# Pedestal fan, 30 cm class

**Who and why**
- For households that cool one room at a time, sitting on the floor, a bed or a sofa. They move the fan often and store it in winter.

**Volume and cost**
- 200,000 a year.
- Factory cost of US$18 at most, for a shelf price near US$50.

**Size and handling**
- 4.5 kg at most, carried in one hand.
- Base at most 380 mm across; at most 850 mm high when lowered, at any tilt.
- Height adjusts by at least 140 mm. Raised, the middle of the air stream is at least 600 mm above the floor.
- Changing the height takes 50 N at most, and the fan mustn't drop when let go.

**Aiming the air**
- Tilts by hand from at least 5 degrees down to at least 20 degrees up, and stays there.
- Sweeps by itself through at least 70 degrees; the user can stop it at any angle.
- Holding the head while it sweeps must break nothing.

**Controls**
- On/off, three speeds, off timer and child lock, with lamps that show the setting.
- Obeys the infrared handset of our present range (not part of this job).

**Power**
- 100 V, 50/60 Hz, 50 W at most.
- Plugs into the two-blade outlet to JIS C 8303, which has no earth.

**Safety and care**
- Household appliance safety to IEC 60335. The standard test finger, pushed with 5 N, mustn't reach the blades.
- Stands on a 10 degree slope in every position.
- The owner takes off guards and blades for cleaning without tools.
- Dry, dusty indoor rooms.

The designer's answer:

## What the limits ask for

Three demands pull against each other: a light fan, a narrow base and a tall head that must not tip. The 30 cm class sets a 300 mm impeller, and a motor of about 1.1 kg sits behind it. Most of the mass is therefore at the top. The height adjustment carries about 27 N, and the head hangs forward of its support.

The other load cases are a child holding the sweeping head, a quick pick-up by the handle (taken as 2 g, so 2 x 37 = 74 N), and a finger pushed at the guard.

## Standing up without ballast

A steel plate in the base is the usual cure for tipping. A 2 mm disc 340 mm across weighs 1.4 kg and would bring this fan to 5.2 kg, over the limit. I move the column instead: its axis stands 47 mm behind the middle of the base, which brings the overhanging head nearer the middle. The base is a 2.5 mm ABS shell, 340 mm across, with pads round its rim that catch it as it starts to tip.

The keys go in the base. On the head, every press would push something that tilts and sweeps. The board lies flat under the keys, and one harness runs up the column.

## A column that doesn't drop

A plain tube with a clamp ring is cheapest, but the head falls when the ring is loosened. I use a 22 x 1 mm steel tube on a lift spring, with a latch at five heights 40 mm apart, 160 mm in all.

The spring has a rate of about 0.11 N/mm and is 450 mm long when free. Lowered it is 84 mm long and pushes with about 40 N; raised it is 244 mm long and pushes with 23 N. At the top, the harness's coil pulls down with an estimated 11 N, so 27 + 11 - 23 = 15 N is left. Brake and guide friction add up to 8 + 16 N, which makes 39 N by hand. Without the spring it would be 62 N.

A 12 mm square tube inside the spring keeps it from buckling and stops the head from turning. The harness runs through it to a stretching coil in the sliding tube, so no cord slides over an edge. The tube runs in a 63 mm collar with a 22.45 mm bore. Its coat of at least 60 µm leaves at most 0.33 mm of play, a lean of 0.3 degrees.

## Holding the tilt

A ratchet alone lets the head fall from notch to notch; friction alone depends on a coefficient that wanders. I use both. Three disc springs clamp the neck on the fork with about 500 N. Two faces at 8.4 mm mean radius and friction of 0.3 give 2 x 500 x 0.3 x 8.4 = 2.5 N m, against an estimated 2.1 N m from the head at the lower stop. At friction of 0.2 only 1.7 N m is left, so a sprung acetal pawl also clicks into five notches, 8 degrees apart. Fork and neck are ABS mouldings.

## One motor for air and sweep

A second small motor would make the sweep independent of fan speed, but it adds a motor, its wiring and a switch. The cost aim rules it out. A worm on the fan shaft turns a 50-tooth wheel, and a 12-tooth pinion drives a 54-tooth crank gear: 50 x 54 / 12 = 225 to 1, or about 10 seconds a cycle at 1,300 rpm. A 9.6 mm crank and a 36 mm link act on an anchor 15 mm from the swivel axis and swing the head through 80 degrees.

Two sprung balls couple wheel and pinion. They slip at about 0.19 N m, so a held head doesn't load the gears with the worm's multiplied torque. Pulling the knob up by 8 mm moves the balls into grooves of the gear lid, which hold the head where it is.

The motor is a bought capacitor-run type of 40 W. A shaded-pole motor is cheaper but much less efficient, and would leave less shaft power within 50 W.

## Blades and guard

Five SAN blades each span at most about 62 of their 72 degrees, so they don't overlap and the mould opens straight. Seven of the same span would overlap. A cross pin drives the hub. The spinner's left-hand nut tightens in running and comes off by hand.

The guard has 106 spokes of 1.4 mm wire on each side, with gaps of about 9 mm at the rim. Moulded spokes of 2.5 mm at that pitch would block 24% of the rim instead of 13%. A ring of flat wire, 4 x 0.8 mm and 250 mm across, ties the spokes of each guard together. Round wire could be welded too, but would meet each spoke at little more than a point; the flat ring is coned to lie along them, so its longer welds let them turn less, and it covers about 5% of the blades' area. It is welded on their outside, so the blades stay about 17 mm from the wires.

A hand-turned nut clamps the rear guard on the front motor cover, so the steel guard bears on plastic, though the heads of the motor screws end only 0.4 mm behind it. The front guard hangs on a top hook; a snap-on band and a hinged clip hold it. The 5 mm wire handle is welded on 18 rear spokes where these meet the 2 mm guard plate, so the plate takes the fan's weight.

## Making 200,000 a year

At this volume injection moulds pay for every plastic piece, and each is shaped to leave its mould: draft along the cores, even walls, windows under hooks. The collar's draft would leave the tube guided at one end only, so five strips of its bore taper the other way.

The housings round the board and the windings are flame-retardant: ABS V0 for the base, PP V0 for the motor covers. The gear case is glass-filled PBT, which keeps its bearings true beside the warm motor. The steel worm runs on an acetal wheel, the PA6 pinion on an acetal gear. Wire is bent, resistance welded in a fixture and powder coated as a whole guard. The front guard's centre ring and the guard plate are blanked from sheet; the tubes are sawn from stock.

Motor, capacitor, switches, plug with cord, strain reliefs, disc springs, latch and cross pins, balls, feet and screws are bought.

## Order of assembly

The guards are welded and coated first. The gears are shut in their case, which is run onto the worm and screwed to the motor; the motor then goes on the neck. The lift spring is shut between foot and stop on its square guide, so the column closes without load. Panel and keys go in the base, then the column, then the neck on the fork. The harness is connected, and the board and bottom cover close the base. Rear guard, nut, impeller, spinner, front guard, band, clip and cap follow.

## Check against the brief

**Size and mass.** Met: 300 mm impeller, 3.79 kg (limit 4.5), base 343 mm over its panel (380), 735 mm high when lowered and tilted fully up (850).

**Height.** Travel is met at 160 mm (140 asked). The raised air stream is met at 662 mm (600), even tilted down. Force is about 39 N (limit 50), to be tested; a spring 10% strong makes it about 42 N. Not dropping is to be tested: near the ends of the stroke the head may creep toward the middle while the button is pressed. Tilted up, it loads the guides less, and the brake's 8 N alone doesn't hold the 15 N at the top: the latch spring must be stronger.

**Tilt.** Range met: 10 degrees down (5 asked), 22 up (20). Holding is to be tested, since it rests on friction: at 0.2 the head can sink to the next notch, and the discs must clamp harder.

**Sweep.** Met at 80 degrees (70 asked). The user can stop it anywhere, but the head may shift a few degrees before the balls find one of the lid's eight grooves. The buyer has yet to say whether that is "any angle"; if not, the lid needs finer grooves. Holding the head is to be tested. If it is forced round by hand with the crank on dead centre, the link's anchor may take a slight set; a slip ratchet there would cure it. It isn't in the model yet, so this stays open.

**Power and controls.** 40 W by the motor's rating (limit 50): met; running on both 50 and 60 Hz is to be tested. Plug: met. On/off, speeds, timer, lock, lamps and handset rest on the control board and are to be tested. Insulation without earth rests on the motor's class II rating and is to be tested. The rest of IEC 60335, such as heating and a stalled motor, isn't shown and needs its own tests.

**Slope.** Estimated to tip at 14 degrees in the worst pose; to be tested.

**Finger.** To be tested. With spokes alone, wedging two of them apart would take an estimated 5 to 7 N in front but only 3.5 to 6 N behind. The probe pushes with 5 N, so it might get through behind and the front would have nothing in hand. The middle ring cuts the longest free length behind from about 150 to 80 mm, and stiffness goes with the cube of that: (150 / 80)³ = 6.6 times. The gaps are wider in the outer part, which leaves about 5 times the force, or 2.7 times if the welds let the wires turn. Even then it takes 2.7 x 3.5 = 9 N behind and 2.7 x 5 = 13 N in front.

**Carrying.** The handle leaves 75 mm clear for the hand. Stress is estimated at 107 MPa, or 214 in a 2 g pick-up against a yield of 235; to be tested. That leaves only 9% on an estimate: the stress at the welds must be worked out, or the wire made thicker.

**Cleaning.** Clip, band, spinner and guard nut need no tools; the force to pull the band off is to be tested.

**Dust.** Not shown: the gears run in a case, but motor covers and base have open vents, so a long run in dust is needed.

**Cost.** Not costed, so the US$18 isn't shown; every piece must be priced before release. The single motor, the base without ballast, stock tube and welded wire serve it.

**Other weak spots.** Pulling the guard's top hard against the lower tilt stop begins to yield the fork at an estimated 34 N; the fork needs more section at that stop. The impeller is fed off its axis, so each one needs balancing.

design.py (build123d, millimetres) builds the pieces and their assembly, and ends with product, the parts list, where each made piece names the folder of its shop programs. Its other words: bodies: what moves as one, the first standing still; joins: how the copies of a body hold; joints: a tree, each at 0 in the pose drawn; after: joints that move first; holds_by: the pair that keeps a setting, or hand, or load; flexible: thin and springy; stops: copies that meet at the end of a range; loops: pins that close a linkage; couples: gears, screws, belts and cables; followers: pushed along until they touch; springs: their two ends; cables: drawn only; order: each copy with the way it comes from, and how far; show: about six seconds of the product at work; limbs: a latch, tab or flap that bends as part of its piece; yearly: how many are made in a year; spec: the ratings, loads, sizes and flows of such a product. Part 1 of 3:

FILE: design.py
"""Pedestal fan, 30 cm: five blades in a wire guard, sweep drive, tilt, sprung telescopic column, keys in the base."""
from functools import cache
from math import acos, atan2, cos, degrees, hypot, pi, radians, sin, sqrt, tan

from build123d import *


# ---- Base, panel and keys: z = 0 is the floor, the base is centred on x = y = 0
WALL = 2.5
BASE_R, BASE_TOP, DOME_R, EDGE_R, BASE_DRAFT = 170, 40, 1170, 7, 2
RIM_Z, PAD_Z, PAD_W, PADS = 2, 0.3, 40, 8
SCOOP_AT, SCOOP_R = (0, -178, 58), 37.5
PANEL_W, PANEL_T, PANEL_LOW = 132, 2.4, 20
FLUTES, FLUTE_PITCH, FLUTE_W, FLUTE_DEEP = 44, 2.8, 1.3, 0.15
TAB_Y, TAB_W, TAB_T, TAB_BARB, CATCH_Z = (-100, 100), 8, 1.3, 0.5, 23.5
KEYS = ((-47, 22), (-73, 22), (-99, 22), (-129, 24))  # y and diameter: speed, lock, timer, on/off
BEZEL_W, BEZEL_UP, BEZEL_WAIST, KEY_UP, KEY_GAP = 4.5, 3.2, 10, 3.8, 0.7
ARM_Z, ARM_T, ARM_W, SPINE_X, SPINE_W, SPINE_T = 24, 1.8, 8, 32, 8, 2
KEY_SCREWS = ((SPINE_X, -60), (SPINE_X, -114))
LAMP_X, LAMP_D, LAMP_Y = -21, 3, (-33, -41, -49, -57, -75, -91, -99, -107)
WINDOW_Y, WINDOW_W, WINDOW_L = -159, 7.8, 8.2
BOARD_Z, BOARD_T, BOARD_W, BOARD_FRONT, BOARD_BACK = 10, 1.6, 130, -165, -4
BOARD_SCREWS = ((19, -60), (19, -114), (-29, -66), (-29, -124), (-59, -10), (59, -10))
MAINS_AT, HARNESS_AT = (42, -12), (-34, -12)  # terminals on the board
SWITCH_H, SWITCH_TRAVEL, KEY_PLAY = 9.5, 0.25, 0.4
COVER_Z, COVER_R, COVER_SCREW_R, COVER_SCREWS, FOOT_ANGLE, FOOT_D = 3.5, 166.8, 152, 6, 6, 12  # a foot beside each screw
VENT_X, VENT_Y, VENT_PITCH, VENTS = 84, -75, 6, 11
BASE_RIB_Z, BASE_RIBS = 15, (-10, 30, 70, 110, 150, 190)
CORD_X, CORD_Z, CLAMP_Y, CLAMP_SPAN, CLAMP_Z = 48, 8.5, 135, 18, 12.5
CORD_D, HARNESS_CLAMP = 5, (-50, 18)
PILOT = {2.2: 1.7, 2.9: 2.3, 3.5: 2.8}  # cored holes for tapping screws
CLEAR = {2.2: 2.4, 2.9: 3.2, 3.5: 3.9, 4: 4.5}

# ---- Column: its axis stands at y = COLUMN_Y
COLUMN_Y, SEAT_Z, COLUMN_TOP, COLUMN_TOP_R, COLUMN_DRAFT = 47, 28, 338.5, 20.5, 1.3
FLARE = ((42, 37, 46), (45, 33.5, 40), (49, 30, 34), (56, 26.4, 26.5))  # z, half width, half depth
COLUMN_SCREW_PITCH = 46
COLLAR_TOP, SLEEVE_Z, COLLAR_SEAT_R, COLLAR_SEAT_Z = 349, 286, 18, 298
COLLAR_RIBS, COLLAR_FIT, FORK_FIT = (50, 130, 200, 270, 340), 0.45, 0.06  # play on the bare tube, whose powder coat takes 0.12 to 0.24 of it
TUBE_D, TUBE_WALL, TUBE_Z, TUBE_TOP = 22, 1, 115, 377.5
PLUG_FLANGE, PLUG_L, PLUG_BORE = 1.5, 15, 8  # in the sliding tube's top
COIL_D, COIL_TURNS = 18, 12  # the harness's heat-set coil in the sliding tube: 60 long closed, 220 at full height, where it pulls with about 11 N
STROKE, HEIGHTS, LATCH_HOLE_Z, LATCH_HOLE = 160, 5, 306, 7
STOP_H, STOP_FLOOR, STOP_SCREW_Z, FORK_SCREW_Z = 14, 3, 121, 366
GUIDE_W, GUIDE_Z, GUIDE_TOP, GUIDE_FOOT_W, GUIDE_FOOT_TOP, SPRING_PILOT = 12, 24.5, 282, 24, 42, 18.6
BUSH_W, BUSH_BORE, BUSH_SLEEVE, BUSH_CATCH, BUSH_HOLE, BUSH_HOLE_AT, BUSH_FLANGE = 9.6, 7.2, 4.5, 11, 5, 12.8, 1.5
LATCH_Y, LATCH_Z, LATCH_W, LATCH_SWING, LATCH_PIN = 16, 326, 6, 9, 3
BUTTON_Y, BUTTON_Z, SHOE_Y, SHOE_W, SHOE_H = 26, 343.5, 15, 11, 6  # the brake shoe is wider than the latch holes

# ---- Tilt joint: fork and neck are drawn about the pivot
PIVOT_Z, TILT, TILT_UP, TILT_DOWN = 410, 14, 22, 10
TONGUE_W, THRUST_R, THRUST_X, FORK_Y = 23, 12, 11.88, 18
NECK_W, NECK_IN, NECK_FRONT, NECK_BACK, DECK_Z = 30, 24, -30, 17.5, 55
HUB_R, HUB_X, BOLT_SEAT_X, BOLT_D, BOLT_L, WASHER_T = 11.5, 17.5, 14.5, 6, 45, 1.6
DISCS, DISC_D, DISC_BORE, DISC_T, DISC_FITTED = 3, 12.5, 6.2, 0.7, 0.82  # disc springs under the tilt nut, each 1 high when free: 540 N
NOTCHES, NOTCH_R, NOTCH_DEEP, HOLD_FLANK, LIFT_FLANK, SECTOR_X = 5, 38.5, 1.3, 40, 23, 6  # the tilt's ratchet
PAWL_T, PAWL_LOW, PAWL_SEAT, TILT_SPRING_Z = 6, 15, 34.5, 9
SWIVEL_Y, SWIVEL_D, SOCKET_D, SOCKET_Z, SOCKET_TOP = -15, 8, 14, 38, 70
GROOVE_D, GROOVE_W, KEEPER_Z, KEEPER_SEAT = 6.4, 3.3, 50, 14.2  # a screw lies across the swivel pin's groove
RELIEF_D, RELIEF_FLATS, RELIEF_PANEL, RELIEF_HEAD, RELIEF_Y, RELIEF_Z = 10, 9, 2, 13, 17.15, -16

SPRINGS = {  # wire, outside, active coils, free length, fitted length
    "lift": (1.4, 22.2, 39, 450, TUBE_Z - STOP_FLOOR - SEAT_Z),  # 41 N down and 23 N up, against the head's 27 N and the harness's coil
    "latch": (0.6, 4.6, 8, 14.5, BUTTON_Y - SHOE_Y),  # 9 N, and 16 N with the button pressed
    "tilt": (1.3, 10, 8, 35.5, PAWL_SEAT - TILT_SPRING_Z),  # 55 N
    "clutch": (0.5, 3, 6, 7.6, 6.4)}  # 8 N

# ---- Head: origin on the motor's axis above the swivel pin, y to the rear
AXIS_Z, SWEEP = 116, -8
MOTOR_R, MOTOR_FRONT, MOTOR_BACK, SHAFT_D = 39, -53, 7, 8
CASE_SCREWS, LID_SCREWS, MOTOR_SCREW_R = ((-10, 22), (10, 22), (-31, -33.5), (31, -33.5)), ((-38, 32), (41.5, 24)), 33
FLANGE = ((-38.5, 70, 2.3), (7.5, 71, 2.75), (27.5, 50, 2.5))  # the gear case's flange: z, width, thickness
HARNESS_EAR, HARNESS_SLOT_X = (-35, 60), -28
WORM_MODULE, WHEEL_TEETH, WORM_TURNS, WHEEL_FACE = 0.6, 50, 11, 5
MODULE, PINION_TEETH, GEAR_TEETH, SHIFT, BACKLASH = 0.8, 12, 54, 0.3, 0.07
GEARS_Y, FLOOR_Z, CASE_TOP, CASE_LEFT, CASE_RIGHT, CASE_BACK, LID_T = 37, -26, 7.5, -34, 37.5, 63, 2
GEAR_FACE, JOURNAL_D, JOURNAL_LOW, BARREL_D, WHEEL_HUB_D, WHEEL_LOW = 5, 28, -40.5, 10, 15, -12
WHEEL_JOURNAL_D = WHEEL_HUB_D - 0.15  # the wheel's hub runs with 0.28 of play in case and lid, and grows beside the warm motor
BALL_D, BALL_Z, BALL_GROOVE_R, BALL_RIDGE, BARREL_TOP, POST_D = 3, 3.5, 1.9, 0.73, 6.5, 4.6
STEM_D, STEM_TOP, STEM_FLAT, KNOB_D, KNOB_TOP, KNOB_LIFT = 7.4, 30, 2.95, 18, 70, 8
CRANK_R, ROCKER_R, LINK_L, LINK_Z, LINK_T, SPIGOT_D, ANCHOR_ANGLE = 9.6, 15, 36, -46, 3, 5.8, 30
WHEEL_X = SHAFT_D / 2 - WORM_MODULE + WORM_MODULE * WHEEL_TEETH / 2
GEAR_X = WHEEL_X - MODULE * (PINION_TEETH + GEAR_TEETH) / 2

# ---- Guards, impeller and covers: origin in the middle of the rim, z forward, y up
RIM_Y, RIM_R, RIM_WIRE = -110, 177.5, 3
SPOKES, SPOKE_WIRE, WELD_SET = 106, 1.4, 0.02
CURL = (RIM_WIRE + SPOKE_WIRE) / 2 - WELD_SET  # each spoke ends in a curl round its rim wire
SPOKE_R, CURL_Z = RIM_R - CURL, SPOKE_WIRE / 2
RIM_WIRE_Z = CURL_Z + CURL
SHEET, RING_Z, RING_BORE, RING_D, PLATE_Z, PLATE_D, PLATE_T = 1.2, 49.1, 76, 100, -50.5, 110, 2
FRONT_Z, REAR_Z = RING_Z + SHEET + SPOKE_WIRE / 2 - WELD_SET, PLATE_Z - SPOKE_WIRE / 2 + WELD_SET
FRONT_SPOKE = ((43, FRONT_Z, 0), (62, FRONT_Z, 0, 20), (158, 34, 0, 20), (SPOKE_R, 8, 0, 6), (SPOKE_R, CURL_Z, 0, CURL), (RIM_R + 0.6, CURL_Z, 0))  # corners and bend radii
REAR_SPOKE = ((49, REAR_Z, 0), (82, REAR_Z, 0, 20), (158, -46, 0, 22), (SPOKE_R, -8, 0, 6), (SPOKE_R, -CURL_Z, 0, CURL), (RIM_R + 0.6, -CURL_Z, 0))
MIDDLE_R, MIDDLE_W, MIDDLE_T = 125, 4, 0.8  # a flat ring across the spokes keeps a finger from wedging them apart
HOOK_X, HOOK_R, HOOK_Z, HOOK_TIP = 2.8, RIM_R + CURL - WELD_SET, -RIM_WIRE_Z - CURL - 0.2, 169
HOOK = ((HOOK_X, HOOK_R, 4.2), (HOOK_X, HOOK_R, HOOK_Z, 2.2), (HOOK_X, HOOK_TIP, HOOK_Z, 2.2))  # the right half
HANDLE_WIRE, HANDLE_X, HANDLE_FOOT, HANDLE_KNEE, HANDLE_GRIP, HANDLE_REACH, HANDLE_FLAT, HANDLE_WELDS = 5, 40, 52, 75, 87, 30, 27, 18
HANDLE_Z = REAR_Z - (SPOKE_WIRE + HANDLE_WIRE) / 2 + WELD_SET
HANDLE = ((0.5, HANDLE_FOOT, HANDLE_Z), (HANDLE_X, HANDLE_FOOT, HANDLE_Z, 6), (HANDLE_X, HANDLE_KNEE, HANDLE_Z, 6), (HANDLE_X, HANDLE_GRIP, HANDLE_Z - HANDLE_REACH, 10))  # the right half
CAP_R, CAP_TOP, CAP_GROOVES = 56, 55, (45, 49, 52.5)
BAND_R, BAND_HALF, LOBE_R, BEADS, BEAD_RAMP = 181.5, 6.8, 185, (178.2, 178.5), 35
CLIP_R, CLIP_W, CLIP_JAW, CLIP_WRAP, CLIP_OPEN = 191.4, 18, 6, 125, 80
HINGE_R, HINGE_Z, HINGE_D, HINGE_LUG = 186.6, 3, 2.4, 3.5
BLADES, BLADE_R, BLADE_POSE, BLADE_Z, BLADE_RISE = 5, 150, 66, -22, 0.8  # rise: mm a degree
BLADE_EDGE = ((36, 2), (BLADE_R, 0), (BLADE_R, 41), (104, 48), (36, 64))  # r and angle from the leading edge
IMPELLER_R, IMPELLER_BACK, IMPELLER_FRONT, DISH_Z, CROSS_PIN_Z, CROSS_PIN_D = 43, -26, 35, 10, -20, 2.5
IMPELLER_BORE, SHAFT_TIP, SPINNER_D, SPINNER_H, SPINNER_NUT_AF, SPINNER_NUT_H = 8.15, 26, 30, 37, 13, 6.8
SPINNER_FLOOR, SPINNER_BORE, SPINNER_MOUTH = 2, 10, 12.2  # plastic lies behind and before the nut
THREAD_D, THREAD_PITCH, THREAD_DEEP, THREAD_LAND, THREAD_END, BOSS_TOP = 24, 4, 1.5, 1.2, -44, -24  # moulded, right hand
NUT_D, NUT_TOP, NUT_RIDGE = 54, -25, 330  # the nut's thread is just short of one turn
CLICK_R, CLICKS, CLICK_D = 24, 12, 3.2  # the guard nut's lock
PEG_R, PEG_D, PLATE_VENTS, PLATE_VENT_R, PLATE_VENT_W, PLATE_VENT_L = 45, 5, 8, 41, 4, 18
HOUSING_R, JOINT_Z, HOUSING_END, OPENING_W, OPENING_END = 59, -82, -186, 62, -140
FACE_Z = RIM_Y - MOTOR_FRONT  # the motor's front face
FRONT_VENTS, REAR_VENTS = 16, 18


def polar(r, angle):
    return r * cos(radians(angle)), r * sin(radians(angle))


def tilted(y, z, angle):
    """Where a point of the neck lies in the fork when the head is tilted up by angle."""
    return polar(hypot(y, z), degrees(atan2(z, y)) - angle)


# The sweep linkage as it stands, in the head's frame
ANCHOR = polar(ROCKER_R, ANCHOR_ANGLE - SWEEP)
REACH = hypot(ANCHOR[0] - GEAR_X, ANCHOR[1] - GEARS_Y)
CRANK_ANGLE = degrees(atan2(ANCHOR[1] - GEARS_Y, ANCHOR[0] - GEAR_X) + acos((REACH**2 + CRANK_R**2 - LINK_L**2) / (2 * REACH * CRANK_R)))
CRANK_PIN = GEAR_X + polar(CRANK_R, CRANK_ANGLE)[0], GEARS_Y + polar(CRANK_R, CRANK_ANGLE)[1]
LINK_ANGLE = degrees(atan2(CRANK_PIN[1] - ANCHOR[1], CRANK_PIN[0] - ANCHOR[0]))

COLUMN = Pos(0, COLUMN_Y)
FORK = COLUMN * Pos(0, 0, PIVOT_Z)
NECK = FORK * Rot(-TILT, 0, 0)
HEAD = NECK * Pos(0, SWIVEL_Y, AXIS_Z) * Rot(0, 0, SWEEP)
FAN = HEAD * Pos(0, RIM_Y) * Rot(90, 0, 0)
WHEEL, GEAR = HEAD * Pos(WHEEL_X, GEARS_Y), HEAD * Pos(GEAR_X, GEARS_Y)
FLIP, TO_BACK, TO_RIGHT, TO_LEFT = Rot(180, 0, 0), Rot(-90, 0, 0), Rot(0, 90, 0), Rot(0, -90, 0)  # turn z to -z, +y, +x and -x
CUT = Mode.SUBTRACT


# ---------------------------------------------------------------- Features of mouldings
def outline(*corners):
    """A face through corners (u, v) or (u, v, radius)."""
    face = Face(Wire.make_polygon([c[:2] for c in corners]))
    for u, v, radius in (c for c in corners if len(c) == 3):
        face = face.fillet_2d(radius, [face.vertices().sort_by_distance((u, v, 0))[0]])
    return face if face.normal_at().Z > 0 else -face


class Turned(BasePartObject):
    """A section (r, z) or (r, z, radius), revolved about z."""

    def __init__(self, *corners, mode=Mode.ADD):
        super().__init__(Solid.revolve(Plane.XZ * outline(*corners), 360, Axis.Z), mode=mode)


class Peg(Turned):
    """A round boss or hole, d across at z0, that narrows by its draft toward z1."""

    def __init__(self, d, z0, z1, draft=0.65, mode=Mode.ADD):
        super().__init__((0, z0), (d / 2, z0), (d / 2 - abs(z1 - z0) * tan(radians(draft)), z1), (0, z1), mode=mode)


class Rib(BasePartObject):
    """A rib or pocket, length x width at z0, that narrows by its draft toward z1."""

    def __init__(self, length, width, z0, z1, draft=0.65, radius=0, mode=Mode.ADD):
        def section(z, less):
            x, y = length / 2 - less, width / 2 - less
            return Pos(0, 0, z) * outline(*[(*c, radius - less) if radius else c for c in ((-x, -y), (x, -y), (x, y), (-x, y))]).outer_wire()

        super().__init__(Solid.make_loft([section(z0, 0), section(z1, abs(z1 - z0) * tan(radians(draft)))], True), mode=mode)


class Oval(BasePartObject):
    """A loft through ellipses (z, half width, half depth)."""

    def __init__(self, *rows, mode=Mode.ADD):
        rings = [Wire([Edge.make_ellipse(b, a, Plane((0, 0, z), x_dir=(0, 1, 0), z_dir=(0, 0, 1)))]) for z, a, b in rows]
        super().__init__(Solid.make_loft(rings), mode=mode)


def teeth(module, count, shift=0.0, backlash=BACKLASH):
    """The face of an involute gear, 20 degrees, with a tooth on +x."""
    pitch = module * count / 2
    base, root, tip = pitch * cos(radians(20)), pitch - (1.25 - shift) * module, pitch + (1 + shift) * module
    half = (pi * module / 2 + 2 * shift * module * tan(radians(20)) - backlash) / (2 * pitch) + tan(radians(20)) - radians(20)
    start = max(root, base)
    flank = [(r, degrees(half - tan(acos(base / r)) + acos(base / r))) for r in (start, (start + tip) / 2, tip)]
    edges, step, foot = [], 360 / count, flank[0][1]
    for k in range(count):
        for side in (-1, 1):
            edges.append(Edge.make_three_point_arc(*[polar(r, k * step + side * a) for r, a in flank]))
            if root < base:
                edges.append(Edge.make_line(polar(root, k * step + side * foot), polar(base, k * step + side * foot)))
        edges.append(Edge.make_line(polar(tip, k * step - flank[2][1]), polar(tip, k * step + flank[2][1])))
        edges.append(Edge.make_line(polar(root, k * step + foot), polar(root, (k + 1) * step - foot)))
    face = Face(Wire(edges))
    return face if face.normal_at().Z > 0 else -face


# ---------------------------------------------------------------- Base
@cache
def dome(offset):
    """The base's outer form, grown by offset, with the scoop before the receiver."""
    radius, centre = DOME_R + offset, BASE_TOP - DOME_R
    with BuildPart() as body:
        with BuildSketch(Plane.XZ) as section:
            add(outline((0, -5), (BASE_R + offset + 5 * tan(radians(BASE_DRAFT)), -5), (BASE_R + offset - 60 * tan(radians(BASE_DRAFT)), 60), (0, 60)))
            with Locations((0, centre)):
                Circle(radius, mode=Mode.INTERSECT)
            fillet(section.vertices().group_by(Axis.Y)[1], EDGE_R + offset)
        revolve(axis=Axis.Z)
        with Locations(SCOOP_AT):
            Sphere(SCOOP_R - offset, mode=CUT)
    return body.part


def dome_z(x, y):
    return BASE_TOP - DOME_R + sqrt(DOME_R**2 - x * x - y * y)


def bezel(offset):
    """The waisted outline round the four keys."""
    with BuildSketch() as lobes:
        for y, d in KEYS:
            with Locations((0, y)):
                Circle(d / 2 + BEZEL_W + offset)
        fillet([v for v in lobes.vertices() if v.X < -1 or 1 < v.X < KEYS[0][1] / 2 + BEZEL_W + offset - 0.5], BEZEL_WAIST - offset)
    return lobes.sketch


def foot_rows(offset, z0, z1):
    """The column's oval spigot, grown by offset, from z0 to z1."""
    top, a, b = FLARE[0]
    return [(z, a + offset - (top - z) * tan(radians(1)), b + offset - (top - z) * tan(radians(1))) for z in (z0, z1)]


COVER_PLACES = [polar(COVER_SCREW_R, 360 * k / COVER_SCREWS) for k in range(COVER_SCREWS)]
COLUMN_SCREWS = [(x * COLUMN_SCREW_PITCH / 2, y * COLUMN_SCREW_PITCH / 2) for x in (-1, 1) for y in (-1, 1)]
CLAMPS = ((CORD_X, CLAMP_Y), HARNESS_CLAMP)
CLAMP_SCREWS = [(x + side * CLAMP_SPAN / 2, y) for x, y in CLAMPS for side in (-1, 1)]
TABS = [Pos(side * PANEL_W / 2, y) * Rot(0, 0, 90 - 90 * side) for side in (-1, 1) for y in TAB_Y]
BOARD_TOP = BOARD_Z + BOARD_T
BOSSES = ((COVER_PLACES, 3.5, COVER_Z + WALL), (BOARD_SCREWS, 2.9, BOARD_TOP), (KEY_SCREWS, 2.2, ARM_Z + SPINE_T), (CLAMP_SCREWS, 2.9, CLAMP_Z + 3))

def make_base():
    with BuildPart() as inside:  # bosses and ribs
        for places, screw, z in BOSSES:
            with Locations(*places):
                Peg(2.3 * screw, BASE_TOP, z)
        with Locations(*CLAMPS):
            Rib(CLAMP_SPAN - 4, 2.4, BASE_TOP, CLAMP_Z + 5.2)  # saddles for cord and harness
        for angle in BASE_RIBS:
            with Locations(COLUMN * Rot(0, 0, angle) * Pos(110, 0)):
                Rib(200, 1.8, BASE_TOP, BASE_RIB_Z)
        with Locations(*[tab * Pos(1.3, 0) for tab in TABS]):
            Rib(2.4, TAB_W + 3, BASE_TOP, CATCH_Z + 0.1)
        with Locations(COLUMN):
            Oval(*foot_rows(0.2 + WALL, SEAT_Z - WALL, BASE_TOP))
            Rib(GUIDE_FOOT_W + 2 * WALL, GUIDE_FOOT_W + 2 * WALL, SEAT_Z, GUIDE_Z - BUSH_FLANGE - 2, radius=3 + WALL)
        add(dome(-1), mode=Mode.INTERSECT)
    with BuildPart() as base:
        with BuildSketch(Plane.XY.offset(ARM_Z)):
            add(bezel(0))
        extrude(amount=25, taper=1)
        add(dome(BEZEL_UP), mode=Mode.INTERSECT)
        add(dome(0))
        add(dome(-WALL), mode=CUT)
        split(bisect_by=Plane.XY.offset(PAD_Z))
        with BuildSketch() as gaps:  # the rim stands clear of the floor between its pads
            Circle(BASE_R + 5)
            with PolarLocations(BASE_R, PADS):
                Rectangle(30, PAD_W, mode=CUT)
        extrude(amount=RIM_Z, mode=CUT)
        add(inside.part)
        with Locations(COLUMN):
            Oval(*foot_rows(0.2, SEAT_Z, BASE_TOP + 5), mode=CUT)
            Rib(GUIDE_FOOT_W + 0.1, GUIDE_FOOT_W + 0.1, SEAT_Z, GUIDE_Z, radius=3, mode=CUT)  # keys the guide's foot
            Peg(SPRING_PILOT + 1, GUIDE_Z, GUIDE_Z - BUSH_FLANGE, mode=CUT)
            Peg(GUIDE_W + 1, GUIDE_Z, GUIDE_Z - 4, mode=CUT)
            with Locations(*COLUMN_SCREWS):
                Peg(CLEAR[3.5], SEAT_Z, SEAT_Z - WALL, draft=0, mode=CUT)
        for places, screw, z in BOSSES:
            for x, y in places:
                with Locations((x, y)):
                    Peg(PILOT[screw] + 0.1, z, dome_z(x, y) - WALL, mode=CUT)
        for y, d in KEYS:
            with Locations((0, y)):
                Peg(d + 2 * KEY_GAP, ARM_Z, BASE_TOP + 6, mode=CUT)
        with Locations(*[(LAMP_X, y) for y in LAMP_Y]):
            Peg(LAMP_D + 0.3, ARM_Z, BASE_TOP, draft=0, mode=CUT)
        with Locations((0, WINDOW_Y)):
            Rib(WINDOW_W + 0.3, WINDOW_L + 0.3, BOARD_TOP, BASE_TOP, radius=2.1, mode=CUT)
        with Locations(*[tab * Pos(-1, 0) for tab in TABS]):
            Rib(2.4, TAB_W + 0.8, CATCH_Z, BASE_TOP, mode=CUT)
        with Locations((CORD_X, BASE_R - 8)):
            Rib(8.5, 14, 0, CORD_Z + 2.7, draft=2, mode=CUT)  # the cord's way out
    return base.part


def make_bottom_cover():
    with BuildPart() as cover:
        Peg(2 * COVER_R, COVER_Z, COVER_Z + WALL, draft=2)
        top = COVER_Z + WALL
        for r in (60, 105, 140):  # stiffening rings
            Turned((r - 0.8, top), (r + 0.8, top), (r + 0.6, top + 2), (r - 0.6, top + 2))
        with Locations((0, (BOARD_FRONT + BOARD_BACK) / 2)):
            Rib(BOARD_W + 4, BOARD_BACK - BOARD_FRONT + 8, top + 3, top, mode=CUT)
        with Locations((CORD_X, COLUMN_Y + 35)):
            Rib(12, 170, top + 3, top, mode=CUT)
        with Locations((HARNESS_CLAMP[0] / 2, COLUMN_Y + 50)):  # a smooth floor for the harness
            Rib(16 - HARNESS_CLAMP[0], 150, top + 3, top, mode=CUT)
        with GridLocations(2 * VENT_X, VENT_PITCH, 2, VENTS), Locations((0, VENT_Y)):  # for the board's heat and the buzzer's sound
            Rib(24, 2.5, top + 3, COVER_Z, radius=1, mode=CUT)
        with Locations(*COVER_PLACES):
            Peg(CLEAR[3.5], top, COVER_Z, draft=0, mode=CUT)
    return cover.part


def make_panel():
    centre, spread = (0, 0, BASE_TOP - DOME_R), degrees(FLUTES * FLUTE_PITCH / DOME_R)
    with BuildPart() as panel:
        with BuildSketch(Plane.XZ):
            add(outline((-PANEL_W / 2, PANEL_LOW), (PANEL_W / 2, PANEL_LOW), (PANEL_W / 2, BASE_TOP + 5), (-PANEL_W / 2, BASE_TOP + 5)))
        extrude(amount=BASE_R + 10, both=True)
        add(dome(PANEL_T), mode=Mode.INTERSECT)
        add(dome(0), mode=CUT)
        with BuildSketch(Plane.XZ.shift_origin(centre)):  # fine flutes along the panel
            with PolarLocations(DOME_R + PANEL_T, FLUTES, 90 - (spread - spread / FLUTES) / 2, spread):
                add(outline((-FLUTE_DEEP, 0), (FLUTE_DEEP, -FLUTE_W), (FLUTE_DEEP, FLUTE_W)))
        revolve(axis=Axis(centre, (1, 0, 0)), mode=CUT)
        root = dome_z(PANEL_W / 2, TAB_Y[0]) + 1
        for tab in TABS:  # snap tabs
            with BuildSketch(Plane(tab * Rot(90, 0, 0))):
                add(outline((-TAB_T - 0.2, root), (-TAB_T, CATCH_Z - 2.5), (-0.5, CATCH_Z - 2.5), (TAB_BARB + 0.2, CATCH_Z - 0.4), (TAB_BARB + 0.2, CATCH_Z), (0.1, CATCH_Z), (0, root)))
            extrude(amount=TAB_W / 2, both=True)
        with BuildSketch(Plane.XY.offset(ARM_Z)):
            add(bezel(0.15))
        extrude(amount=25, mode=CUT)
        with Locations(COLUMN):
            Oval(*foot_rows(0.3, SEAT_Z, BASE_TOP + 5), mode=CUT)
        with Locations(*[(LAMP_X, y) for y in LAMP_Y]):
            Peg(LAMP_D + 0.4, ARM_Z, BASE_TOP + 5, draft=0, mode=CUT)
        with Locations((0, WINDOW_Y)):
            Rib(WINDOW_W + 0.5, WINDOW_L + 0.5, BOARD_TOP, BASE_TOP, radius=2.2, mode=CUT)
    return panel.part


def make_keys():
    with BuildPart() as hollows:
        for y, d in KEYS:
            with Locations((0, y)):
                Peg(d - 3, ARM_Z, BASE_TOP + 6)
        add(dome(KEY_UP - 1.8), mode=Mode.INTERSECT)
    with BuildPart() as keys:
        for y, d in KEYS:
            with Locations((0, y)):
                Peg(d, ARM_Z, BASE_TOP + 6)
        add(hollows.part, mode=CUT)
        with Locations(*[(0, y) for y, _ in KEYS]):
            Peg(3.4, BASE_TOP + 6, BOARD_TOP + SWITCH_H + KEY_PLAY)  # stems
        add(dome(KEY_UP), mode=Mode.INTERSECT)
        for y, d in KEYS:  # spring arms
            with Locations(((d / 2 - 1 + SPINE_X) / 2, y)):
                Rib(SPINE_X - d / 2 + 1, ARM_W, ARM_Z, ARM_Z + ARM_T, draft=0)
        with Locations((SPINE_X, (KEYS[0][0] + KEYS[3][0]) / 2)):
            Rib(SPINE_W, KEYS[0][0] - KEYS[3][0] + ARM_W + 4, ARM_Z, ARM_Z + SPINE_T, radius=2)
        with Locations(*KEY_SCREWS):
            Peg(CLEAR[2.2], ARM_Z, ARM_Z + SPINE_T, draft=0, mode=CUT)
    return keys.part


def make_light_guide():
    """Eight pins that bring the lamps' light up to the panel; it stands on the board, under the shell."""
    front, back = LAMP_Y[-1] - 6, LAMP_Y[0] + 6
    with BuildPart() as guide:
        with BuildSketch(Plane.YZ.offset(LAMP_X)):  # web and legs
            add(outline((front, BOARD_TOP), (front + 2.5, BOARD_TOP), (front + 2.5, 26, 1), (back - 2.5, 26, 1), (back - 2.5, BOARD_TOP), (back, BOARD_TOP), (back, BASE_TOP), (front, BASE_TOP)))
        extrude(amount=1, both=True)
        add(dome(-WALL - 0.05), mode=Mode.INTERSECT)
        with Locations(*[(LAMP_X, y) for y in LAMP_Y]):
            Peg(LAMP_D, BOARD_TOP + 2, BASE_TOP + 5, draft=0)
        add(dome(PANEL_T), mode=Mode.INTERSECT)
    return guide.part


def make_receiver_window():
    """A dark cup that passes infrared; it stands on the board, with its shoulder under the shell."""
    with BuildPart() as hollow:
        with Locations((0, WINDOW_Y)):
            Rib(WINDOW_W - 2.6, WINDOW_L - 2.6, BOARD_TOP, BASE_TOP, radius=0.9)
        add(dome(PANEL_T - 1.3), mode=Mode.INTERSECT)
    with BuildPart() as window:
        with Locations((0, WINDOW_Y)):
            Rib(WINDOW_W + 2, WINDOW_L + 2, BOARD_TOP, BASE_TOP, radius=3)
        add(dome(-WALL - 0.1), mode=Mode.INTERSECT)
        with Locations((0, WINDOW_Y)):
            Rib(WINDOW_W, WINDOW_L, BOARD_TOP, BASE_TOP, radius=2)
        add(dome(PANEL_T), mode=Mode.INTERSECT)
        add(hollow.part, mode=CUT)
    return window.part


BOARD_EDGE = [(-BOARD_W / 2, BOARD_BACK), (-BOARD_W / 2, -125), (-15, BOARD_FRONT), (15, BOARD_FRONT), (BOARD_W / 2, -125), (BOARD_W / 2, BOARD_BACK)]


def make_board():
    with BuildPart() as board:
        with BuildSketch():
            add(outline(*BOARD_EDGE))
            with Locations(*BOARD_SCREWS):
                Circle(CLEAR[2.9] / 2, mode=CUT)
        extrude(amount=BOARD_T)
    return board.part


def make_cord_clamp():
    with BuildPart() as clamp:
        Rib(CLAMP_SPAN + 8, 8, 3, 0, radius=3)
        with GridLocations(CLAMP_SPAN, 0, 2, 1):
            Peg(CLEAR[2.9], 3, 0, draft=0, mode=CUT)
        Rib(8, 10, 3, 1.2, draft=5, mode=CUT)  # the cord lies here, squeezed against the saddle
    return clamp.part


# ---------------------------------------------------------------- Column
LATCH_LOW, LATCH_HIGH = LATCH_HOLE_Z - 6, LATCH_Z + 6


def column_r(z):
    return COLUMN_TOP_R + (COLUMN_TOP - z) * tan(radians(COLUMN_DRAFT))


def column_room(wall):
    """The inside of the column, from its foot to the collar's seat."""
    rows = [(z - 0.6 * wall, a - wall, b - wall) for z, a, b in FLARE]
    with BuildPart() as room:
        Peg(2 * (column_r(SEAT_Z) - wall), SEAT_Z, COLLAR_SEAT_Z, draft=COLUMN_DRAFT)
        Oval(*rows)
        Oval((SEAT_Z, rows[0][1] + 0.2, rows[0][2] + 0.2), rows[0])
    return room.part


def make_column():
    with BuildPart() as hollow:
        add(column_room(WALL))
        with Locations(*COLUMN_SCREWS):  # bosses
            Peg(7.6, FLARE[-1][0], SEAT_Z, mode=CUT)
    with BuildPart() as column:
        Peg(2 * column_r(FLARE[0][0]), FLARE[0][0], COLUMN_TOP, draft=COLUMN_DRAFT)
        Oval(*FLARE)
        Oval(*foot_rows(0, SEAT_Z, FLARE[0][0]))
        add(hollow.part, mode=CUT)
        with Locations(*COLUMN_SCREWS):
            Peg(PILOT[3.5] + 0.1, SEAT_Z, 45, mode=CUT)
        Peg(2 * COLLAR_SEAT_R, COLUMN_TOP, COLLAR_SEAT_Z, mode=CUT)
        with Locations((0, COLUMN_TOP_R)):  # slot for the height latch
            Rib(LATCH_W + 5.6, 12, COLUMN_TOP, LATCH_LOW, mode=CUT)
        with Locations(Pos(0, LATCH_Y, LATCH_Z) * TO_RIGHT):
            Cylinder(LATCH_PIN / 2 - 0.03, 2 * COLUMN_TOP_R, mode=CUT)
    return column.part


COLLAR_BORE = TUBE_D + COLLAR_FIT + 2 * (COLLAR_TOP - SLEEVE_Z) * tan(radians(0.65))  # at its wide end


def collar_strips():
    """Five strips of the collar's bore, whose draft runs the other way: they guide the tube at the bottom, and the lands between them at the top."""
    with BuildPart() as strips:
        with Locations(*[Rot(0, 0, angle) * Pos(TUBE_D / 2 - 0.5, 0) for angle in COLLAR_RIBS]):
            Rib(5, 6, COLLAR_TOP, SLEEVE_Z)
    return strips.part


def collar_bore():
    with BuildPart() as reverse:
        Peg(COLLAR_BORE, COLLAR_TOP, SLEEVE_Z)
        add(collar_strips(), mode=Mode.INTERSECT)
    with BuildPart() as bore:
        Peg(COLLAR_BORE, SLEEVE_Z, COLLAR_TOP)
        add(collar_strips(), mode=CUT)
        Peg(TUBE_D, SLEEVE_Z, COLLAR_TOP, draft=0)
        add(reverse.part)
    return bore.part


def shoe_window():
    """The collar's window for the brake shoe and the latch spring."""
    with BuildPart() as window:
        with Locations(Pos(0, 0, BUTTON_Z) * TO_BACK):
            Rib(SHOE_W + 0.45, SHOE_H + 0.35, COLUMN_TOP_R + 1, 9)
    return window.part


def make_collar():
    sleeve, roof = TUBE_D / 2 + 3, COLLAR_TOP - WALL
    with BuildPart() as spider:  # ribs that centre it in the column, each behind one strip of the bore
        with Locations(*[Rot(0, 0, angle) * Pos(16, 0) for angle in COLLAR_RIBS]):
            Rib(8, 2.6, roof, SLEEVE_Z, draft=0.55)
        Turned((0, SLEEVE_Z), (COLLAR_SEAT_R - 0.64, SLEEVE_Z), (COLLAR_SEAT_R - 0.04, COLUMN_TOP), (COLLAR_SEAT_R + 1, COLUMN_TOP), (COLLAR_SEAT_R + 1, roof), (0, roof), mode=Mode.INTERSECT)
    with BuildPart() as collar:
        Turned((0, COLLAR_TOP), (COLUMN_TOP_R - 0.2, COLLAR_TOP, 1.5), (COLUMN_TOP_R, COLUMN_TOP + 0.4), (COLUMN_TOP_R - 0.4, COLUMN_TOP), (COLLAR_SEAT_R + 0.2, COLUMN_TOP),
               (COLLAR_SEAT_R, roof), (sleeve + 0.8, roof), (sleeve, SLEEVE_Z), (0, SLEEVE_Z))
        add(spider.part)
        with Locations((0, LATCH_Y - 0.4)), GridLocations(LATCH_W + 2.7, 0, 2, 1):  # the latch's ears
            Rib(2.4, 7.2, roof, LATCH_Z - 6)
        add(collar_bore(), mode=CUT)
        with Locations(Pos(0, 0, (LATCH_LOW + LATCH_HIGH) / 2) * TO_BACK):  # the latch's window; the sleeve is a closed ring below it
            Rib(LATCH_W + 0.9, LATCH_HIGH - LATCH_LOW, COLUMN_TOP_R, 9, mode=CUT)
        with Locations(Pos(0, LATCH_Y, LATCH_Z) * TO_RIGHT):
            Cylinder(LATCH_PIN / 2 + 0.05, LATCH_W + 7, mode=CUT)
        add(shoe_window(), mode=CUT)
    return collar.part


def make_brake_shoe():
    """A saddle that bridges the latch holes. The latch spring presses it on the sliding tube: 8 N of friction while the button is pressed."""
    with BuildPart() as shoe:
        Rib(SHOE_W, SHOE_H, SHOE_Y, TUBE_D / 2 - 2)
        Cylinder(TUBE_D / 2 + 0.1, SHOE_H, rotation=(90, 0, 0), mode=CUT)  # fits the coated tube
        Rib(LATCH_HOLE + 0.4, SHOE_H + 1, TUBE_D / 2 - 2, TUBE_D / 2 + 1, mode=CUT)  # the holes pass between its two lands
        Peg(3, SHOE_Y, SHOE_Y + 2.5, draft=5)
    return shoe.part


def make_height_latch():
    """A rocker: a thumb on its button lifts the tooth out of the sliding tube."""
    tube = TUBE_D / 2
    heel = [Vector(LATCH_Y, LATCH_Z) + tilted(COLUMN_TOP_R - LATCH_Y, COLUMN_TOP + up - LATCH_Z, LATCH_SWING) for up in (1.9, 0.4)]  # ends the stroke on the collar
    with BuildPart() as latch:
        with BuildSketch(Plane.YZ):
            add(outline((tube + 0.05, LATCH_HOLE_Z - 4.5), (tube + 4, LATCH_HOLE_Z - 4.5, 1), (LATCH_Y + 1.5, LATCH_Z - 2), (BUTTON_Y + 3, LATCH_Z + 5, 3), (BUTTON_Y + 3, COLLAR_TOP - 1),
                        (BUTTON_Y, COLLAR_TOP - 1), (BUTTON_Y, heel[0].Y), *[(p.X, p.Y) for p in heel],
                        (BUTTON_Y, heel[1].Y - 1.5), (BUTTON_Y, LATCH_Z + 7, 1), (LATCH_Y - 2, LATCH_Z + 0.5), (tube + 0.05, LATCH_HOLE_Z + 4.5)))
            with Locations((LATCH_Y, LATCH_Z)):
                Circle(3.6)
                Circle(LATCH_PIN / 2 + 0.1, mode=CUT)
        extrude(amount=LATCH_W / 2, both=True)
        with BuildSketch(Plane.YZ):  # the tooth, hooked so that a load either way draws it in
            add(outline((tube + 1, LATCH_HOLE_Z - 2.3), (tube - 1.5, LATCH_HOLE_Z - 1.9), (tube - 1.5, LATCH_HOLE_Z + 2.6), (tube + 1, LATCH_HOLE_Z + 1.6)))
        extrude(amount=1.8, both=True)
        with Locations(Pos(0, 0, BUTTON_Z) * TO_BACK):
            Turned((0, BUTTON_Y + 1), (7, BUTTON_Y + 1), (7, BUTTON_Y + 3.5, 1), (0, BUTTON_Y + 3.5))
            Peg(3, BUTTON_Y, BUTTON_Y - 2.5, draft=5)  # carries the spring
    return latch.part


TUBE_HOLES = [(LATCH_HOLE_Z - k * STROKE / (HEIGHTS - 1), LATCH_HOLE) for k in range(HEIGHTS)] + [(STOP_SCREW_Z, PILOT[2.9]), (FORK_SCREW_Z, PILOT[3.5])]


def make_sliding_tube():
    with BuildPart() as tube:
        with BuildSketch(Plane.XY.offset(TUBE_Z)):
            Circle(TUBE_D / 2)
            Circle(TUBE_D / 2 - TUBE_WALL, mode=CUT)
        extrude(amount=TUBE_TOP - TUBE_Z)
        for z, d in TUBE_HOLES:
            with Locations(Pos(0, 0, z) * TO_BACK):
                Peg(d, 0, TUBE_D, draft=0, mode=CUT)
    return tube.part


def make_tube_plug():
    """Leads the harness past the sliding tube's edge and the fork screw's point."""
    top, fit, bore = TUBE_TOP + PLUG_FLANGE, TUBE_D / 2 - TUBE_WALL - 0.1, PLUG_BORE / 2
    with BuildPart() as plug:
        Turned((bore + 0.3, top, 1.2), (TUBE_D / 2 - 0.2, top), (TUBE_D / 2 - 0.2, TUBE_TOP), (fit, TUBE_TOP), (fit - 0.1, TUBE_TOP - 5), (fit - 1.3, TUBE_TOP - 5), (fit - 1.4, TUBE_TOP),
               (bore + 1.8, TUBE_TOP), (bore + 1.5, TUBE_TOP - PLUG_L), (bore, TUBE_TOP - PLUG_L, 0.8))
    return plug.part


STOP_R = TUBE_D / 2 + 2.6


def make_tube_stop():
    """Rides on the square guide, bears on the lift spring, and meets the collar at full height."""
    low = TUBE_Z - STOP_FLOOR
    with BuildPart() as stop:
        Peg(2 * STOP_R + 0.2, low + STOP_H, low)
        Peg(TUBE_D + 0.6, low + STOP_H, TUBE_Z, mode=CUT)
        Peg(SPRING_PILOT, low, low - 5, draft=2)
        Rib(GUIDE_W + 0.2, GUIDE_W + 0.2, TUBE_Z, low - 5, draft=0, radius=1, mode=CUT)
        with Locations(Pos(0, 0, STOP_SCREW_Z) * TO_BACK):
            Peg(CLEAR[2.9], 0, STOP_R + 1, draft=0, mode=CUT)
            Peg(6.5, STOP_R + 1, STOP_R - 0.4, mode=CUT)
    return stop.part


GUIDE_HOLES = (GUIDE_Z + BUSH_HOLE_AT, GUIDE_TOP - BUSH_HOLE_AT)


def make_guide_tube():
    """Keeps the lift spring straight and the sliding tube from turning; the harness runs inside."""
    with BuildPart() as guide:
        with BuildSketch(Plane.XY.offset(GUIDE_Z)):
            RectangleRounded(GUIDE_W, GUIDE_W, 1.5)
            RectangleRounded(GUIDE_W - 2, GUIDE_W - 2, 0.5, mode=CUT)
        extrude(amount=GUIDE_TOP - GUIDE_Z)
        with Locations(*[Pos(0, 0, z) * TO_RIGHT for z in GUIDE_HOLES]):
            Cylinder(BUSH_HOLE / 2, GUIDE_W + 2, mode=CUT)
    return guide.part


def make_guide_foot():
    """Seats the lift spring, which holds it down in the base, and keys the guide tube."""
    with BuildPart() as foot:
        Rib(GUIDE_FOOT_W, GUIDE_FOOT_W, SEAT_Z, GUIDE_Z, radius=3)
        Peg(SPRING_PILOT, SEAT_Z, GUIDE_FOOT_TOP)
        Rib(GUIDE_W + 0.45, GUIDE_W + 0.45, GUIDE_FOOT_TOP, GUIDE_Z, draft=0.55, radius=1.6, mode=CUT)
    return foot.part


def make_harness_bush():
    """Snaps into each end of the guide tube and keeps the harness off its edges; the two flanges keep foot, spring and tube stop on the guide."""
    half, bore = BUSH_W / 2, BUSH_BORE / 2
    with BuildPart() as bush:
        Rib(GUIDE_W + 4, GUIDE_W - 0.2, 0, -BUSH_FLANGE, draft=0, radius=3)
        Rib(BUSH_W, BUSH_W, 0, BUSH_SLEEVE, draft=0, radius=0.8)
        with BuildSketch(Plane.XZ):
            add(outline((bore, BUSH_SLEEVE), (half, BUSH_SLEEVE), (half, BUSH_CATCH), (half + 0.8, BUSH_CATCH), (half + 0.8, BUSH_CATCH + 0.5), (half - 0.2, BUSH_CATCH + 3), (bore, BUSH_CATCH + 3)))
            mirror(about=Plane.YZ)
        extrude(amount=1.3, both=True)
        Turned((0, -BUSH_FLANGE), (bore + 0.9, -BUSH_FLANGE), (bore, -0.6, 1), (bore - 0.1, BUSH_SLEEVE), (0, BUSH_SLEEVE), mode=CUT)
    return bush.part


def make_spring(name):
    wire, outside, _, _, fitted = SPRINGS[name]
    with BuildPart() as spring:
        with BuildSketch():
            Circle(outside / 2)
            Circle(outside / 2 - wire, mode=CUT)
        extrude(amount=fitted)
    return spring.part


def make_lift_spring():
    return make_spring("lift")

def make_latch_spring():
    return make_spring("latch")


def make_tilt_spring():
    return make_spring("tilt")


def make_clutch_spring():
    return make_spring("clutch")


# ---------------------------------------------------------------- Tilt joint
# Disc springs clamp the neck's cheeks on the fork's dry thrust faces: 2.5 N m of friction at any angle, against the head's fall of 2.1 at most
# A sprung pawl in the fork clicks over notches in the neck, and adds 2.2 N m or more against the fall and 1.3 against lifting
FORK_LOW, FORK_SEAT, FORK_SEAT_Y = COLLAR_TOP - PIVOT_Z, TUBE_TOP + PLUG_FLANGE - PIVOT_Z, 13.3
FORK_SLOT_Z, FORK_SLOT_PITCH = -7, 4.4
FORK_RIB_Y, FORK_RIB_LOW, FORK_TOP = 4.7, -8, 36
NOTCH_ANGLES = [90 - TILT_DOWN + k * (TILT_UP + TILT_DOWN) / (NOTCHES - 1) for k in range(NOTCHES)]


def notch(angle, deep=NOTCH_DEEP):
    """The three corners of a notch: the steep flank holds the head up, the gentle one lets it be lifted."""
    hold, lift = [degrees(deep / tan(radians(flank)) / NOTCH_R) for flank in (HOLD_FLANK, LIFT_FLANK)]
    return polar(NOTCH_R - deep, angle - hold), polar(NOTCH_R, angle), polar(NOTCH_R - deep, angle + lift)


def relief_cut(length):
    """The cut-out for a strain relief bushing, from z = 0 down."""
    with BuildPart() as cut:
        with BuildSketch():
            Circle(RELIEF_D / 2)
            Rectangle(RELIEF_D, RELIEF_FLATS, mode=Mode.INTERSECT)
        extrude(amount=-length)
    return cut.part


FORK_RELIEF = Pos(0, RELIEF_Y, RELIEF_Z) * TO_BACK


def fork_room():
    """The pocket in the fork's tongue, for the harness and the pawl's spring."""
    wall = 2.7
    with BuildPart() as room:
        for z, front, back in ((FORK_SEAT, 8.5, 8.5), (-24, 12.3, FORK_Y - 0.3), (-14, FORK_Y - 0.2, FORK_Y - 0.2), (FORK_TOP + 4, FORK_Y + 0.5, FORK_Y + 0.5)):
            with BuildSketch(Plane.XY.offset(z)), Locations((0, (back - front) / 2)):
                Rectangle(TONGUE_W - 2 * wall + z * 0.025, front + back - 2 * wall)
        loft(ruled=True)
    return room.part


def fork_notch():
    """The harness bends to the rear here, under the fork's ribs."""
    with BuildPart() as room:
        Rib(TONGUE_W - 4.9, 2 * FORK_RIB_Y + 3.6, FORK_SEAT, FORK_RIB_LOW)
    return room.part


def make_fork():
    wall = NECK_BACK - WALL
    with BuildPart() as socket:  # six ribs without draft grip the sliding tube
        Peg(TUBE_D + 0.9, FORK_LOW, FORK_SEAT)
        with PolarLocations((TUBE_D + FORK_FIT) / 2 + 1, 6):
            Rib(2, 2, FORK_LOW, FORK_SEAT, draft=0, mode=CUT)
    with BuildPart() as fork:
        with BuildSketch(Plane.YZ):  # its horn stops the downward tilt, its rear shoulder the upward
            add(outline((-7.5, FORK_SEAT), (10, FORK_SEAT), (FORK_Y, -25.5, 3), tilted(FORK_Y + 1, 0, TILT_UP), tilted(wall - 1, 0, TILT_UP), tilted(wall - 0.02, 0, -TILT_DOWN),
                        tilted(wall - 0.35, FORK_TOP - 4, -TILT_DOWN), (0, FORK_TOP + 0.5), (-9, FORK_TOP - 1.5, 3), (3 - FORK_Y, 10), (-FORK_Y, 10, 1.5), (-FORK_Y, -15, 8)))
        extrude(amount=TONGUE_W / 2, both=True)
        Turned((0, FORK_LOW), (13.4, FORK_LOW), (14.6, FORK_SEAT, 3), (11, FORK_SEAT + 6), (0, FORK_SEAT + 6))
        with Locations(TO_RIGHT):
            Cylinder(THRUST_R, 2 * THRUST_X)
        add(fork_room(), mode=CUT)
        with GridLocations(0, 2 * FORK_RIB_Y, 1, 2):  # the tilt spring's seat
            Rib(TONGUE_W - 2, 3, FORK_RIB_LOW, TILT_SPRING_Z + 2)
        Peg(SPRINGS["tilt"][1] + 0.4, TILT_SPRING_Z + 2, TILT_SPRING_Z, mode=CUT)
        add(fork_notch(), mode=CUT)
        Rib(NECK_W, PAWL_T + 0.2, PAWL_LOW - NOTCH_DEEP - 0.5, FORK_TOP + 2, draft=0, mode=CUT)  # the pawl's slideway
        add(socket.part, mode=CUT)
        with Locations(TO_RIGHT):
            Cylinder(BOLT_D / 2 + 0.15, NECK_W, mode=CUT)
        with Locations(Pos(0, 0, FORK_SCREW_Z - PIVOT_Z) * TO_BACK):
            Peg(CLEAR[3.5], 0, 16, draft=0, mode=CUT)
            Peg(7.5, 16, FORK_SEAT_Y, mode=CUT)
        with Locations(FORK_RELIEF):  # the harness leaves at the back
            add(relief_cut(WALL + 1), mode=CUT)
            Peg(RELIEF_HEAD + 0.6, 2, 0, mode=CUT)
        with BuildSketch(Plane.XZ.offset(FORK_Y)):  # three slots in the front
            with Locations((0, FORK_SLOT_Z)), GridLocations(FORK_SLOT_PITCH, 0, 3, 1):
                Rectangle(3, 2.6)
        extrude(amount=-4, mode=CUT)
    return fork.part


def make_tilt_pawl():
    """A tooth on two legs, which slide in the fork's side walls."""
    half, wide = PAWL_T / 2, TONGUE_W / 2 - 0.2
    hold, tip, lift = notch(90, NOTCH_DEEP + 0.4)
    with BuildPart() as pawl:
        with BuildSketch(Plane.YZ):
            add(outline((-half - 2, PAWL_LOW), (half, PAWL_LOW), (half, hold[1]), hold, (*tip, 0.8), lift))
        extrude(amount=wide, both=True)
        Rib(2 * wide, PAWL_T, PAWL_LOW, NOTCH_R, draft=0, mode=Mode.INTERSECT)
        Rib(2 * wide - 5.6, PAWL_T, PAWL_LOW, PAWL_SEAT, draft=0, mode=CUT)
        Rib(6.6, 2.6, PAWL_SEAT, PAWL_SEAT - 4, draft=3)  # stands in the spring
    return pawl.part


ANCHOR_AT = polar(ROCKER_R, ANCHOR_ANGLE)[0], SWIVEL_Y + polar(ROCKER_R, ANCHOR_ANGLE)[1]
SPIGOT_H, KEEPER_Y = LINK_T + 0.3, SWIVEL_Y + GROOVE_D / 2 + 1.55
KEEPER = Pos(0, KEEPER_Y, KEEPER_Z) * TO_LEFT


def neck_room():
    with BuildPart() as room:
        with Locations((0, (NECK_FRONT + NECK_BACK) / 2)):
            Rib(NECK_IN + 0.4, NECK_BACK - NECK_FRONT - 2 * WALL + 0.4, -20, DECK_Z - WALL, draft=0.57)
        with Locations((0, NECK_BACK)):
            Rib(NECK_IN + 0.4, 10, -20, 0, draft=0.57)
    return room.part


def make_neck():
    link = AXIS_Z + LINK_Z - 0.15
    crests = [polar(NOTCH_R - NOTCH_DEEP, NOTCH_ANGLES[0] - 6), *[corner for angle in NOTCH_ANGLES for corner in notch(angle)], polar(NOTCH_R - NOTCH_DEEP, NOTCH_ANGLES[-1] + 8)]
    with BuildPart() as sector:  # two notched ribs under the deck
        with GridLocations(2 * SECTOR_X, 0, 2, 1):
            Rib(3.2, 50, DECK_Z - 1, 30)
        with BuildSketch(Plane.YZ):
            add(outline(*crests, (crests[-1][0] - 0.5, DECK_Z), (crests[0][0] + 3, DECK_Z)))
        extrude(amount=NECK_IN, both=True, mode=Mode.INTERSECT)
    with BuildPart() as neck:
        with BuildSketch(Plane.YZ):
            with BuildLine():
                cheek = CenterArc((0, 0), NECK_BACK, 0, -130)
                Polyline(cheek @ 1, (NECK_FRONT, 2), (NECK_FRONT, DECK_Z), (NECK_BACK, DECK_Z), cheek @ 0)
            make_face()
        extrude(amount=NECK_W / 2, both=True, taper=1)
        fillet([e for f in neck.faces().filter_by(Axis.X) for e in f.edges() if e.center().Z > 10], 2.5)
        with Locations(TO_RIGHT, TO_LEFT):  # hubs round the bolt's head and nut
            Peg(2 * HUB_R, NECK_IN / 2, HUB_X, draft=3)
            Peg(2 * HUB_R - 4, HUB_X, BOLT_SEAT_X, mode=CUT)
        add(neck_room(), mode=CUT)
        add(sector.part)
        with Locations(TO_RIGHT):
            Cylinder(BOLT_D / 2 + 0.15, NECK_W, mode=CUT)
        with Locations((-2, KEEPER_Y)):  # boss for the swivel screw
            Rib(NECK_IN - 3, 5.6, DECK_Z - 1, KEEPER_Z - 3)
        with Locations((0, SWIVEL_Y)):  # the swivel pin's socket
            Peg(SOCKET_D, DECK_Z - 1, SOCKET_TOP)
            Peg(SOCKET_D, DECK_Z - 1, SOCKET_Z)
            Peg(SWIVEL_D + 0.2, SOCKET_TOP, SOCKET_Z, draft=0, mode=CUT)
        with Locations(KEEPER):
            Peg(PILOT[2.9], NECK_W / 2, -7, draft=0, mode=CUT)
            Peg(6.2, NECK_W / 2, KEEPER_SEAT, mode=CUT)
        with Locations(ANCHOR_AT):  # the link's anchor
            Peg(7.6, DECK_Z - WALL, link)
            Rib(2.4, 22, DECK_Z - WALL, link - 0.6)
            with Locations(Rot(0, 0, ANCHOR_ANGLE) * Pos(-5.5, 0)):
                Rib(7, 2.2, DECK_Z - WALL, link - 0.6)
            Peg(SPIGOT_D, link, link + SPIGOT_H)
            Peg(PILOT[2.9] + 0.1, link + SPIGOT_H, DECK_Z, mode=CUT)
    return neck.part


PIN_LOW, PIN_TOP, GROOVE_Z = SOCKET_Z + 0.5, SOCKET_TOP + 12, KEEPER_Z - GROOVE_W / 2


def make_swivel_pin():
    """Its top is knurled and pressed into the motor's frame."""
    with BuildPart() as pin:
        with Locations((0, 0, (PIN_LOW + PIN_TOP) / 2)):
            Cylinder(SWIVEL_D / 2, PIN_TOP - PIN_LOW)
        chamfer(pin.edges().filter_by(GeomType.CIRCLE), 0.5)
        Turned((GROOVE_D / 2, GROOVE_Z), (SWIVEL_D, GROOVE_Z), (SWIVEL_D, GROOVE_Z + GROOVE_W), (GROOVE_D / 2, GROOVE_Z + GROOVE_W), mode=CUT)  # for the swivel screw
    return pin.part


# ---------------------------------------------------------------- Sweep drive
CASE_BOSS_END, BEARING_HOLE = RIM_Y - HOUSING_END - 3, 14.1
KNOB_LOW, KNOB_HOLE, STEM_GATE = STEM_TOP - 6, 12, (-2.35, 0)
PINION_LOW, PINION_TOP, LID_BOSS_TOP, WHEEL_TOP = FLOOR_Z - KNOB_LIFT, WHEEL_LOW - KNOB_LIFT, BARREL_TOP + KNOB_LIFT, CASE_TOP - 0.2
CLUTCH_END = SPRINGS["clutch"][4] / 2
BALL_X = CLUTCH_END + sqrt((BALL_D / 2) ** 2 - (SPRINGS["clutch"][1] / 2 - SPRINGS["clutch"][0]) ** 2)  # each ball sits in an end coil


def clutch_bore(mouth, seat, ridge, grooves):
    """The barrel's bore, with grooves that the balls sit in at seat. They run out toward ridge, over which the knob clicks with 5 to 10 N."""
    centre, side = BALL_X + BALL_D / 2 + 0.01 - BALL_GROOVE_R, 1 if ridge > seat else -1
    draft = abs(mouth - seat) * tan(radians(0.6))
    with BuildPart() as groove:
        for z, out in ((mouth, draft + 0.55), (mouth + side * 1.5, draft), (seat + side * 0.15, 0), (ridge, -BALL_RIDGE - 0.02)):  # the flared mouth leads the balls in
            with BuildSketch(Plane.XY.offset(z)), Locations((centre + out, 0)):
                Circle(BALL_GROOVE_R)
        loft(ruled=True)
    with BuildPart() as bore:
        Peg(BARREL_D + 0.2 + 2 * abs(mouth - ridge) * tan(radians(0.55)), mouth, ridge, draft=0.55)
        with PolarLocations(0, grooves):
            add(groove.part)
    return bore.part
